**Background**
Network rooms and small wall cabinets hold routers, modems and small computers that have no rack ears of their own. Many of these racks have only two posts, so nothing can support a shelf at the back. Installers need a fixed cantilever shelf, two rack units high, that hangs from the front posts alone. It is a catalogue accessory, bought largely on price.

**Goals**
- Carry 25 kg of equipment, evenly spread, and take an accidental 250 N push from the side, with no visible lasting bend.
- Take equipment up to 380 mm wide, 270 mm deep and 60 mm high.
- Let air reach the equipment from below, and let it be tied down with cable ties or 25 mm straps.
- Come off from the front with a hand screwdriver, leaving the neighbouring equipment in place.
- Arrive with everything needed to mount it.

**Constraints**
- 19-inch rack, IEC 60297, 2U: front 482.6 x 88.1 mm, fixing centres 465.1 mm across and 76.2 mm upward, opening between posts 450 mm.
- Posts 2 mm thick with 9.5 mm square holes. Neighbouring panels sit 0.8 mm above and below, and the loaded shelf must not touch them.
- Reach behind the posts: 400 mm at most. Mass: 2.7 kg at most, as one person holds it up while fixing it.
- It must bond to the rack's earth at 0.1 ohm or less, on plated or painted posts.
- Dry indoor use, standing load for years.
- 10,000 a year, from a sheet-metal shop. Large dedicated press tools will not pay back at this volume, and handwork on each shelf must stay short.

**Design reasoning**

**What the posts have to hold**

The brief asks for 25 kg, evenly spread, and a 250 N push. Users will not spread the load perfectly: a 20 kg box 270 mm deep, pushed to the rear of my 315 mm deck, has its centre 213 mm behind the posts and gives 196 N x 0.213 m = 42 N·m. The 25 kg load spread over the deck gives 245 N x 0.191 m = 47 N·m, so it covers that case.

With the shelf's own 2.3 kg the total is 268 N x 0.191 m = 51 N·m. The ears lie in front of the posts, so this moment presses their tops against the posts and pulls their lower ends away. The lower screws work hardest. Over the 76.2 mm between screws, each is pulled with 51,000 / (2 x 76.2), about 340 N.

**Walls up or walls down**

A tray needs side walls to carry the moment to the ears. If they hang below the deck, the 60 mm equipment leaves them 28 mm of the 88.1 mm front. If they stand up beside the equipment, they have 70 mm of flat height above the fold. Stiffness goes with the cube of height, so the upright wall is about 16 times stiffer, and it also keeps equipment from sliding off sideways. I turn them up.

At the post each wall carries 25.6 N·m. A 70 x 1.5 mm strip has a section modulus of 1,230 mm³, so the stress is only 21 MPa. The moment falls to nothing at the rear, so the top edge can slope down over the last 88 mm, to 41 mm above the ears' lower edge.

I also consider separate brackets joined to a flat deck. They add joints and handwork, while one folded blank gives deck, walls and ears together. I choose the single blank.

**Keeping a thin deck flat**

The deck spans 440 mm between the wall folds. Left flat, half of it has a second moment of area of only 44 mm⁴ and would sag about 15 mm under half the load, taken as a simply supported strip. So I turn a 15 mm lip down at the front and rear, each with an 8 mm return underneath. Counting only 8 mm of deck as the upper flange, this channel has about 1,300 mm⁴ and sags about 0.5 mm, at 38 MPa.

The lips end 1.5 mm above the ears' lower edge. With the 0.8 mm gap between panels, that gives 2.3 mm of room to sag. The deck's top face is then at 16.5 mm, which leaves 71.6 mm to the top of the ears. A 30 mm lip would be stiffer but would leave 56.6 mm, too little for the equipment.

**The front corners**

The ears must reach 15 mm below the deck's underside, but a wall folded up from the deck has no metal down there. I take it from the blank ahead of the deck: a strip of wall, the heel, runs down beside each ear and ends 12 mm behind the ear's face. This is why the deck starts 35 mm behind that face. In the flat, the front lip and its return reach to 17.5 mm behind the face, which leaves 5.5 mm between them and the heel for the parting cut.

That setback has a price. A side push enters the wall at deck level and must cross flat wall to reach the ear, bending it across its 1.5 mm thickness. From the front relief to the ear fold is 36.5 mm. I let each front corner of the deck run out into its wall at 16 degrees, as far as the heel, and the unsupported stretch drops to about 13 mm. The heel's root has a 3 mm radius. The front lip is 426 mm wide against 436 mm at the rear, because a 436 mm lip would overlap the run-outs in the blank.

**Steel and thickness**

The ears set the material. The 340 N pull acts 8 mm from where the ear becomes flat, so the moment is about 2,700 N·mm. If 20 mm of the ear's height shares it, the section modulus is 7.5 mm³ and the stress about 360 MPa. This is a pessimistic cantilever, since the washer also restrains the ear, but it rules out ordinary soft deep-drawing sheet. I choose S355 in its cold-forming grade, 1.5 mm thick, with 1.5 mm inside radii. Its yield point, 355 MPa, is just below that sum too, so the ear's strength stays open.

A 2 mm sheet would give more reserve. But the shelf has 0.198 m² of sheet: at 1.5 mm that is 2.33 kg, at 2 mm 3.1 kg, over the limit.

**Holding and earthing the ears**

Square-hole posts call for cage nuts. I buy them in M6 with M6 x 14 screws and nylon washers, the usual rack kit. Washer, ear, cage hook, post and cage strip add up to 7.8 mm and the nut is 4.4 mm, so the screw passes right through it. The washers spare the coat. They are 12.5 mm across, because the nearest hole of the next unit is 12.7 mm away and a 14 mm washer would foul its neighbour.

At 1.5 N·m each screw clamps with about 1.5 / (0.2 x 0.006) = 1,250 N, well above the 340 N pull. With friction of 0.2 the four hold 1,000 N against the 268 N weight.

The lower slots are 9 x 6.6 mm, narrow because their screws take the pull. The upper ones are 10 x 7.5 mm, which is more forgiving of hole pitch.

Coat and nylon both insulate, so the back of each ear stays bare for its lower 45 mm, where the lower screw clamps it to the cage nut's hooks and the post. Paint on the posts insulates too, and a fitter who has to find his own bonding screw could leave the shelf unearthed. So the kit has a fifth screw and cage nut, which fit at either ear. Each ear has a 6.6 mm hole for them 37.7 mm up, over a post hole, with a bare 14 mm land. There a toothed steel washer bites under the screw's head, and no nylon lies in this clamp.

The cage nuts are of the contact type: each has four points, 0.2 mm high, on the shoulders behind the post. Tightening drives them through the paint, about 0.1 mm thick, into the steel. All five are alike, so a plain one cannot end up behind the bonding screw.

**Making it**

The blank is about 590 x 385 mm, too large for a die to pay at 10,000 a year. A turret punch cuts it with small tools. One 40 x 6 mm obround tool, set at 45 degrees, makes all thirty deck slots in six columns and five rows, with at least 30 mm of metal between them. Their 34 mm straight length passes a 25 mm strap.

The press brake folds the ears, then the rear return and lip, the walls, and last the front return and lip. The run-outs taper to nothing across the wall fold, so the walls are bottomed in the die. Corner reliefs with round roots separate the folds. The shelf is then masked and powder coated, hung by two 3 mm holes in the rear lip, and packed with four nylon washers, one toothed washer, five screws and five cage nuts.

In the rack, the fitter snaps in the cage nuts, passes the shelf between the posts, starts the lower screws, then the upper ones and the bonding screw, and tightens all five.

**Check against the brief**

- Front 482.6 x 88.1 mm, fixing centres 465.1 x 76.2 mm: met.
- 450 mm opening: met, with 446 mm over the walls. The ear fold's inside radius leaves only 0.5 mm a side at the post's front corner, so the fitter must centre the shelf.
- Equipment size: met, with 440 x 309 mm of flat deck and 71.6 mm of height.
- Reach behind the posts: met, 348.5 mm of the 400 mm allowed.
- Mass: met, about 2.4 kg with coat and kit, against 2.7 kg.
- Ties and straps: met, but equipment of the largest size can cover all the slots, so its straps must be threaded before it is set down. Air: the slots open about 5% of the deck; cooling is to be tested.
- Removal from the front: met. Four screws and the bonding screw; the cage nuts stay in the posts.
- Complete mounting kit: met, for plated and painted posts, as the bonding screw, its toothed washer and the pointed cage nuts come with the shelf.
- 25 kg and 250 N without visible lasting bend: to be tested. I expect thin skins at the lower slots and run-outs to pass first yield. Before release, a calculation beyond yield, with load and push together, must show how much bend stays. If it would be visible, the shelf needs a stronger cold-forming grade, as 2 mm sheet is too heavy.
- Clear of the panel below: to be tested. I estimate 0.75 mm of sag at the rear lip plus 0.85 mm of play, with the cage nuts' hooks above and below their holes, against 2.3 mm. With 25 kg at the very rear this grows to about 2.0 mm. The ears themselves have only 0.8 mm below them, so the fitter must set that gap before tightening.
- Earth bond of 0.1 ohm: to be tested on plated and painted posts, also after years in use, as the bare steel can rust. If rust spoils the bond, the bare areas need a conductive protective finish.
- 10,000 a year without large press tools: met, with turret punch and press brake.
- Price and handwork: not costed. Masking the bare areas on each shelf is handwork, and contact cage nuts cost more than plain ones. The masking must be timed, and shelf and kit priced, before release.

One weak spot will show only with time: nylon creeps. If the clamp falls to a third, about 415 N a screw remains against the 340 N pull, which is a thin margin. The 250 N push, taken at mid-deck, adds 250 x 0.191 / 0.465 = 103 N at one ear, mostly at the lower screw, and would use it up. The third is my guess, so the clamp that is left must still be measured on a shelf kept loaded for months. If it does fall that far, the lower screws need steel washers instead of nylon.

design.py (build123d, millimetres) builds the pieces and their assembly, and ends with product, the parts list, where each made piece names the folder of its shop programs. Its other words: bodies: what moves as one, the first standing still; order: each copy with the way it comes from, and how far; stands: false if it is held, hung or bolted down; mounted: what a wall, door or bench holds; beside: lies by the product; carries: the load of its use; yearly: how many are made in a year; spec: the ratings, loads, sizes and flows of such a product; tools: tool points with their payload.

FILE: design.py
"""19-inch 2U cantilever rack shelf: one folded steel tray and its M6 fixing kit."""
from math import atan2, cos, degrees, pi, radians, sin, sqrt, tan

from build123d import *


# Sheet
STEEL = "structural steel S355"         # cold-forming grade S355MC, which folds at one thickness
T = 1.5                                 # thickness
BEND_R = 1.5                            # inside radius of every fold
BEND_OUT = BEND_R + T
K = 0.38                                # place of the neutral fibre
ALLOWANCE = pi / 2 * (BEND_R + K * T)   # length of a fold in the flat

# Ears: they mate with the posts of a 19-inch rack, IEC 60297, 2U
UNIT = 44.45
PANEL_W = 482.6
PANEL_H = 2 * UNIT - 0.8
FIX_X, FIX_Z = 465.1, 76.2              # between the fixing slots
FIX_L, FIX_W = 10, 7.5
LOW_L, LOW_W = 9, 6.6
EAR_R = 2
EARTH_D, EARTH_Z = 6.6, 37.7            # earthing hole for the kit's fifth screw, over a hole of the post
BARE_D = 14                             # land round it that is left uncoated, for a toothed washer or lug
BARE_H = EARTH_Z + BARE_D / 2           # up to here the ear's back is uncoated too, and bears on the post

# Walls: they pass the 450 opening between the posts
BODY_W = 446
DEPTH = 350                             # from the rear lip to the face of the ears
TAPER_L = 88
TAIL_Z = 41                             # top of the wall at the rear
HEEL_L, HEEL_R = 12, 3                  # strip of wall that carries the ear's lower end, and its round root

# Deck
DECK_D = 315
LIP_H, LIP_Z = 15, 1.5                  # the lips end above the ears' lower edge, which is their room to sag
DECK_Z = LIP_Z + LIP_H                  # top face
LIP_W, FRONT_W = 436, 426               # rear lip
LIP_RETURN = 8                          # flange turned in under each lip
HANG_D, HANG_X = 3, 412                 # holes in the rear lip
RELIEF, RELIEF_R = 4.5, HANG_D / 2      # corner notches, from each end of the deck, and their round roots
VENT_L, VENT_W, VENT_ANGLE = 40, 6, 45
VENT_PITCH, VENT_COUNT = (61, 51), (6, 5)

# Run-out: each front corner of the deck tapers into its wall and leads side loads on to the heel;
RUN_ANGLE = radians(16)                 # of its edge to the fold, in the flat
RUN_END = DEPTH - HEEL_L - HEEL_R * (1 + sin(RUN_ANGLE))    # where that edge leaves the fold for the heel's root
RUN_L = ALLOWANCE / tan(RUN_ANGLE)      # the stretch in which it crosses the fold
ROOT_Y = DECK_D - RELIEF                # where it starts, in the front relief
ROOT_X = BODY_W / 2 - BEND_OUT - (RUN_END - RUN_L - ROOT_Y) * tan(RUN_ANGLE)

# Screw: ISO 7045 M6, cross recess H3
THREAD_D, THREAD_PITCH = 6, 1
SCREW_L, SCREW_TIP = 14, 0.6            # through washer, ear, post and the whole nut
HEAD_D, HEAD_H, CROWN_R, HEAD_EDGE_R = 12, 4.6, 10, 2
CROSS_D, CROSS_W, CROSS_CORE, CROSS_DEPTH, CROSS_SLOPE = 7, 1.2, 4.4, 3.4, 55

# Washer for M6: cut down to less than the 12.7 between two units' holes, to clear a neighbour's panel and screw
WASHER_D, WASHER_BORE, WASHER_H, WASHER_EDGE_R = 12.5, 6.4, 3, 0.4

# Toothed washer for the bonding screw, drawn flat as when clamped
STAR_D, STAR_H, STAR_TEETH, STAR_GAP = 11, 0.7, 10, 1.3

# Cage nut M6: its neck mates with the 9.5 square hole of a rack post
POST_T = 2
CAGE_T, CAGE_R = 0.5, 0.3               # strip and its inside radius
CAGE_W, CAGE_L, CAGE_H = 12.4, 10.8, 8.5
CAGE_HOLE = 7.2
NECK_W, NECK_L = 9.2, 8.5
HOOK_W, HOOK_H = 12, 0.8                # the hooks lie nearly flat on the post's face
SHOULDER_Z = HOOK_H + POST_T            # the face that lies behind the post
TAB_W, TAB_H, TAB_X = 2.4, 2.2, 7.8
POINT_H, POINT_Y = 0.2, 3               # points on the shoulders, which cut through the post's paint
NUT_W, NUT_H, NUT_EDGE = 10.6, 4.4, 0.5

KIT_COUNT = 5                           # four to hold the shelf and one, with the toothed washer, to bond it
WASHER_ROW, SCREW_ROW, CAGE_ROW = (-136, 18.7, -30), (-40, 17, -33), (52, 20.5, -28.5)


def make_shelf():
    wall_x = BODY_W / 2 - T             # inner face of the wall
    fold_x = wall_x - BEND_R            # where the deck starts to turn up
    fold_z = DECK_Z + BEND_R            # where the wall becomes flat
    ear_y = DEPTH - BEND_OUT            # where the wall starts to turn out
    ear_x = wall_x + BEND_OUT           # where the ear becomes flat
    heel_y = DEPTH - HEEL_L
    run_y = RUN_END - RUN_L             # where the run-out's edge enters the fold
    with BuildPart() as shelf:
        # Deck between its folds, with a relief beside each lip
        with BuildSketch(Plane.XY.offset(DECK_Z - T)) as deck:
            Polygon((0, BEND_OUT), (LIP_W / 2, BEND_OUT), (LIP_W / 2, RELIEF), (fold_x, RELIEF), (fold_x, run_y),
                    (ROOT_X, ROOT_Y), (FRONT_W / 2, ROOT_Y), (FRONT_W / 2, DECK_D - BEND_OUT), (0, DECK_D - BEND_OUT), align=None)
            roots = deck.vertices().filter_by_position(Axis.X, FRONT_W / 2, LIP_W / 2)
            fillet(roots.filter_by_position(Axis.Y, RELIEF, ROOT_Y), RELIEF_R)
        extrude(amount=T)

        # Rear and front lip, each with its return
        for y, width in (0, LIP_W), (DECK_D, FRONT_W):
            with BuildSketch(Plane.YZ):
                with Locations((DECK_D / 2, LIP_Z + LIP_H / 2)):
                    RectangleRounded(DECK_D, LIP_H, BEND_OUT)
                    RectangleRounded(DECK_D - 2 * T, LIP_H - 2 * T, BEND_R, mode=Mode.SUBTRACT)
                with Locations((y, DECK_Z / 2)):
                    Rectangle(2 * LIP_RETURN, DECK_Z, mode=Mode.INTERSECT)
            extrude(amount=width / 2)

        # Fold from deck to wall; the run-out's edge winds across its front end
        with BuildSketch(Plane.XZ.offset(-RELIEF)):
            with Locations((fold_x, fold_z)):
                Circle(BEND_OUT)
                Circle(BEND_R, mode=Mode.SUBTRACT)
                Rectangle(BEND_OUT, BEND_OUT, align=(Align.MIN, Align.MAX), mode=Mode.INTERSECT)
        extrude(amount=RELIEF - RUN_END)
        with BuildSketch(Plane.XZ.offset(-run_y), mode=Mode.PRIVATE) as scrap:
            with Locations((fold_x, fold_z)):
                Rectangle(2 * BEND_OUT, 2 * BEND_OUT, align=Align.MAX)
        add(Solid.extrude_linear_with_rotation(scrap.sketch.face(), (fold_x, run_y, fold_z), (0, RUN_L, 0), -90), mode=Mode.SUBTRACT)

        # Wall, tapered at the rear, with its heel at the front
        with BuildSketch(Plane.YZ.offset(wall_x)):
            with BuildLine():
                root = JernArc((RUN_END, fold_z), (cos(RUN_ANGLE), sin(RUN_ANGLE)), HEEL_R, -90 - degrees(RUN_ANGLE))
                Polyline(root @ 1, (heel_y, 0), (ear_y, 0), (ear_y, PANEL_H), (TAPER_L, PANEL_H), (0, TAIL_Z), (0, fold_z), root @ 0)
            make_face()
        extrude(amount=T)

        # Fold from wall to ear
        with BuildSketch():
            with Locations((ear_x, ear_y)):
                Circle(BEND_OUT)
                Circle(BEND_R, mode=Mode.SUBTRACT)
                Rectangle(BEND_OUT, BEND_OUT, align=(Align.MAX, Align.MIN), mode=Mode.INTERSECT)
        extrude(amount=PANEL_H)

        # Ear with its two fixing slots and earthing hole
        with BuildSketch(Plane.XZ.offset(-DEPTH)) as ear:
            with Locations((ear_x, 0)):
                Rectangle(PANEL_W / 2 - ear_x, PANEL_H, align=Align.MIN)
            fillet(ear.vertices().group_by(Axis.X)[-1], EAR_R)
            with Locations((FIX_X / 2, (PANEL_H + FIX_Z) / 2)):
                SlotOverall(FIX_L, FIX_W, mode=Mode.SUBTRACT)
            with Locations((FIX_X / 2, (PANEL_H - FIX_Z) / 2)):
                SlotOverall(LOW_L, LOW_W, mode=Mode.SUBTRACT)
            with Locations((FIX_X / 2, EARTH_Z)):
                Circle(EARTH_D / 2, mode=Mode.SUBTRACT)
        extrude(amount=T)

        # Hanging hole
        with BuildSketch(Plane.XZ):
            with Locations((HANG_X / 2, LIP_Z + LIP_H / 2)):
                Circle(HANG_D / 2)
        extrude(amount=-T, mode=Mode.SUBTRACT)
        mirror(about=Plane.YZ)

        # Vent and strap slots, centred on the deck
        with BuildSketch(Plane.XY.offset(DECK_Z)):
            with Locations((0, DECK_D / 2)), GridLocations(*VENT_PITCH, *VENT_COUNT):
                SlotOverall(VENT_L, VENT_W, rotation=VENT_ANGLE)
        extrude(amount=-T, mode=Mode.SUBTRACT)
    return shelf.part


def make_screw():
    rim_h = HEAD_H - CROWN_R + sqrt(CROWN_R**2 - (HEAD_D / 2)**2)
    with BuildPart() as screw:
        # Shank and crowned head
        with BuildSketch(Plane.XZ) as section:
            with BuildLine():
                Polyline((0, HEAD_H), (0, -SCREW_L), (THREAD_D / 2 - SCREW_TIP, -SCREW_L),
                         (THREAD_D / 2, SCREW_TIP - SCREW_L), (THREAD_D / 2, 0), (HEAD_D / 2, 0), (HEAD_D / 2, rim_h))
                RadiusArc((0, HEAD_H), (HEAD_D / 2, rim_h), CROWN_R)
            make_face()
            fillet(section.vertices().group_by(Axis.X)[-1].sort_by(Axis.Y)[-1], HEAD_EDGE_R)
        revolve(axis=Axis.Z)

        # Cross recess: two tapered wings and a pointed core
        for plane in Plane.XZ, Plane.YZ:
            with BuildSketch(plane):
                with Locations((0, HEAD_H)):
                    Trapezoid(CROSS_D, CROSS_DEPTH, CROSS_SLOPE, rotation=180, align=(Align.CENTER, Align.MIN))
            extrude(amount=CROSS_W / 2, both=True, mode=Mode.SUBTRACT)
        with Locations((0, 0, HEAD_H - CROSS_DEPTH / 2)):
            Cone(CROSS_W / 2, CROSS_CORE / 2, CROSS_DEPTH, mode=Mode.SUBTRACT)
    return screw.part


def make_washer():
    with BuildPart() as washer:
        with BuildSketch():
            Circle(WASHER_D / 2)
            Circle(WASHER_BORE / 2, mode=Mode.SUBTRACT)
        extrude(amount=WASHER_H)
        fillet(washer.edges().filter_by(GeomType.CIRCLE), WASHER_EDGE_R)
    return washer.part


def make_star():
    with BuildPart() as star:
        with BuildSketch():
            Circle(STAR_D / 2)
            Circle(WASHER_BORE / 2, mode=Mode.SUBTRACT)
            with PolarLocations(STAR_D / 2, STAR_TEETH):
                Rectangle(2 * STAR_GAP, STAR_GAP, mode=Mode.SUBTRACT)
        extrude(amount=STAR_H)
    return star.part


def make_cage():
    mid = CAGE_T / 2                    # the paths follow the middle of the strip
    fold_r = CAGE_R + mid
    back_z, shoulder_z = CAGE_H - mid, SHOULDER_Z + mid
    leg_x, neck_x = CAGE_W / 2 - mid, NECK_W / 2 - mid
    corner = (Align.CENTER, Align.MIN, Align.MAX)
    with BuildPart() as cage:
        # Back plate, spring leg, shoulder, neck and flared hook
        with BuildSketch(Plane.XZ):
            with BuildLine():
                FilletPolyline((0, back_z), (leg_x, back_z), (leg_x, shoulder_z), (neck_x, shoulder_z),
                               (neck_x, HOOK_H - mid), (HOOK_W / 2, mid), radius=fold_r)
            trace(line_width=CAGE_T)
        extrude(amount=CAGE_L / 2, dir=(0, 1, 0))

        # Neck and hook are narrower, to pass the square hole
        with Locations((0, NECK_L / 2, SHOULDER_Z + CAGE_T)):
            Box(NECK_W + 2 * CAGE_R, CAGE_L, CAGE_H, align=corner, mode=Mode.SUBTRACT)
        with Locations((0, NECK_L / 2, SHOULDER_Z)):
            Box(2 * HOOK_W, CAGE_L, CAGE_H, align=corner, mode=Mode.SUBTRACT)

        # Point under the shoulder
        with Locations(((leg_x + neck_x) / 2, POINT_Y, SHOULDER_Z)):
            Cone(0, 2 * POINT_H, 2 * POINT_H)

        # Tab that shuts the nut in, and its relief
        with BuildSketch(Plane.YZ.offset(TAB_X / 2)):
            with BuildLine():
                fold = JernArc((CAGE_L / 2, back_z), (1, 0), fold_r, -90)
                Line(fold @ 1, (CAGE_L / 2 + fold_r, CAGE_H - TAB_H))
            trace(line_width=CAGE_T)
        extrude(amount=TAB_W / 2, both=True)
        with Locations(((TAB_X - TAB_W) / 2 - CAGE_T, CAGE_L / 2, back_z)):
            Box(CAGE_T, 2 * CAGE_T, 2 * CAGE_T, align=(Align.MIN, Align.CENTER, Align.CENTER), mode=Mode.SUBTRACT)
        mirror(about=Plane.XZ)
        mirror(about=Plane.YZ)
        Hole(CAGE_HOLE / 2)
    return cage.part


def make_nut():
    with BuildPart() as nut:
        with BuildSketch():
            RectangleRounded(NUT_W, NUT_W, NUT_EDGE)
        extrude(amount=NUT_H)
        with Locations(Plane.XY.offset(NUT_H), -Plane.XY):
            CounterSinkHole(THREAD_D / 2, THREAD_D / 2 + NUT_EDGE, counter_sink_angle=120)
    return nut.part


def row(first_x, pitch, y):
    return [Pos(first_x + i * pitch, y) for i in range(KIT_COUNT)]


if __name__ == "__main__":
    shelf, screw, washer, cage, nut = make_shelf(), make_screw(), make_washer(), make_cage(), make_nut()
    star = make_star()
    tilt = atan2((HEAD_D - THREAD_D) / 2, SCREW_L - SCREW_TIP)
    lying = Pos(Z=HEAD_D / 2 * cos(tilt)) * Rot(X=90 - degrees(tilt))
    assembly = Compound(children=[
        Location() * shelf,  # Shelf-1
        *[place * washer for place in row(*WASHER_ROW)[:-1]],  # Washer
        row(*WASHER_ROW)[-1] * star,  # Star-1
        *[place * lying * screw for place in row(*SCREW_ROW)],  # Screw
        *[place * cage for place in row(*CAGE_ROW)],  # Cage
        *[place * Pos(Z=SHOULDER_Z + CAGE_T) * nut for place in row(*CAGE_ROW)],  # Nut
    ])

KIT = range(1, KIT_COUNT + 1)
WASHERS = [f"Washer-{i}" for i in KIT[:-1]] + ["Star-1"]
CAGE_NUT = "cage nut M6 for 9.5 square holes, contact type with points that cut paint"
RATED_KG, SIDE_N = 25, 250
product = {
    "name": "19-inch 2U cantilever rack shelf",
    "yearly": 10000,
    "pieces": {
        "Shelf": {"folder": "shelf", "material": STEEL, "finish": "#606063 paint"},
        "Washer": {"bought": f"nylon washer {WASHER_BORE} x {WASHER_D} x {WASHER_H}", "material": "PA6",
                   "finish": "#38383a plastic", "grams": 0.5},
        "Star": {"bought": f"toothed steel washer {WASHER_BORE} x {STAR_D} x {STAR_H}", "material": "spring steel",
                 "finish": "zinc steel", "grams": 0.3},
        "Screw": {"bought": f"ISO7045 M{THREAD_D}x{SCREW_L}", "finish": "zinc steel"},
        "Cage": {"bought": CAGE_NUT, "material": "spring steel", "finish": "nickel", "grams": 1.2},
        "Nut": {"bought": CAGE_NUT, "material": "cold-heading steel C10C", "finish": "zinc steel", "grams": 2.9,
                "threads": [{"male": False, "d": THREAD_D, "pitch": THREAD_PITCH, "from": [0, 0, 0], "to": [0, 0, NUT_H]}]},
    },
    "bodies": {"shelf": ["Shelf-1"]},
    # The shelf hangs by its ears from the rack's posts; the kit, which clamps them at 1.5 N m, lies by it as delivered
    "stands": False,
    "mounted": ["Shelf-1"],
    "beside": WASHERS + [f"{name}-{i}" for name in ("Screw", "Cage", "Nut") for i in KIT],
    "order": [
        {"put": ["Shelf-1"]},
        {"put": WASHERS, "from": [0, 0, 1], "travel": 20},
        {"put": [f"Screw-{i}" for i in KIT], "from": [0, 0, 1], "travel": 20},
        *[{"put": [f"Cage-{i}", f"Nut-{i}"], "from": [0, 0, 1], "travel": 20} for i in KIT],
    ],
    # The rated load, spread over the deck, and a shove from the side
    "carries": [{"on": ["Shelf-1"], "newtons": round(RATED_KG * 9.81)},
                {"on": ["Shelf-1"], "newtons": SIDE_N, "way": [1, 0, 0]}],
    "spec": {
        "size": [PANEL_W, None, PANEL_H],
        "grams": 2330,
        "rated_kg": RATED_KG,
        "mates": [["Shelf-1", "rack 19 2U"]],
        "swap": {"pull": [0, 1, 0], "grip": "Shelf-1", "tools": True, "undo": [f"Screw-{i}" for i in KIT]},
    },
}
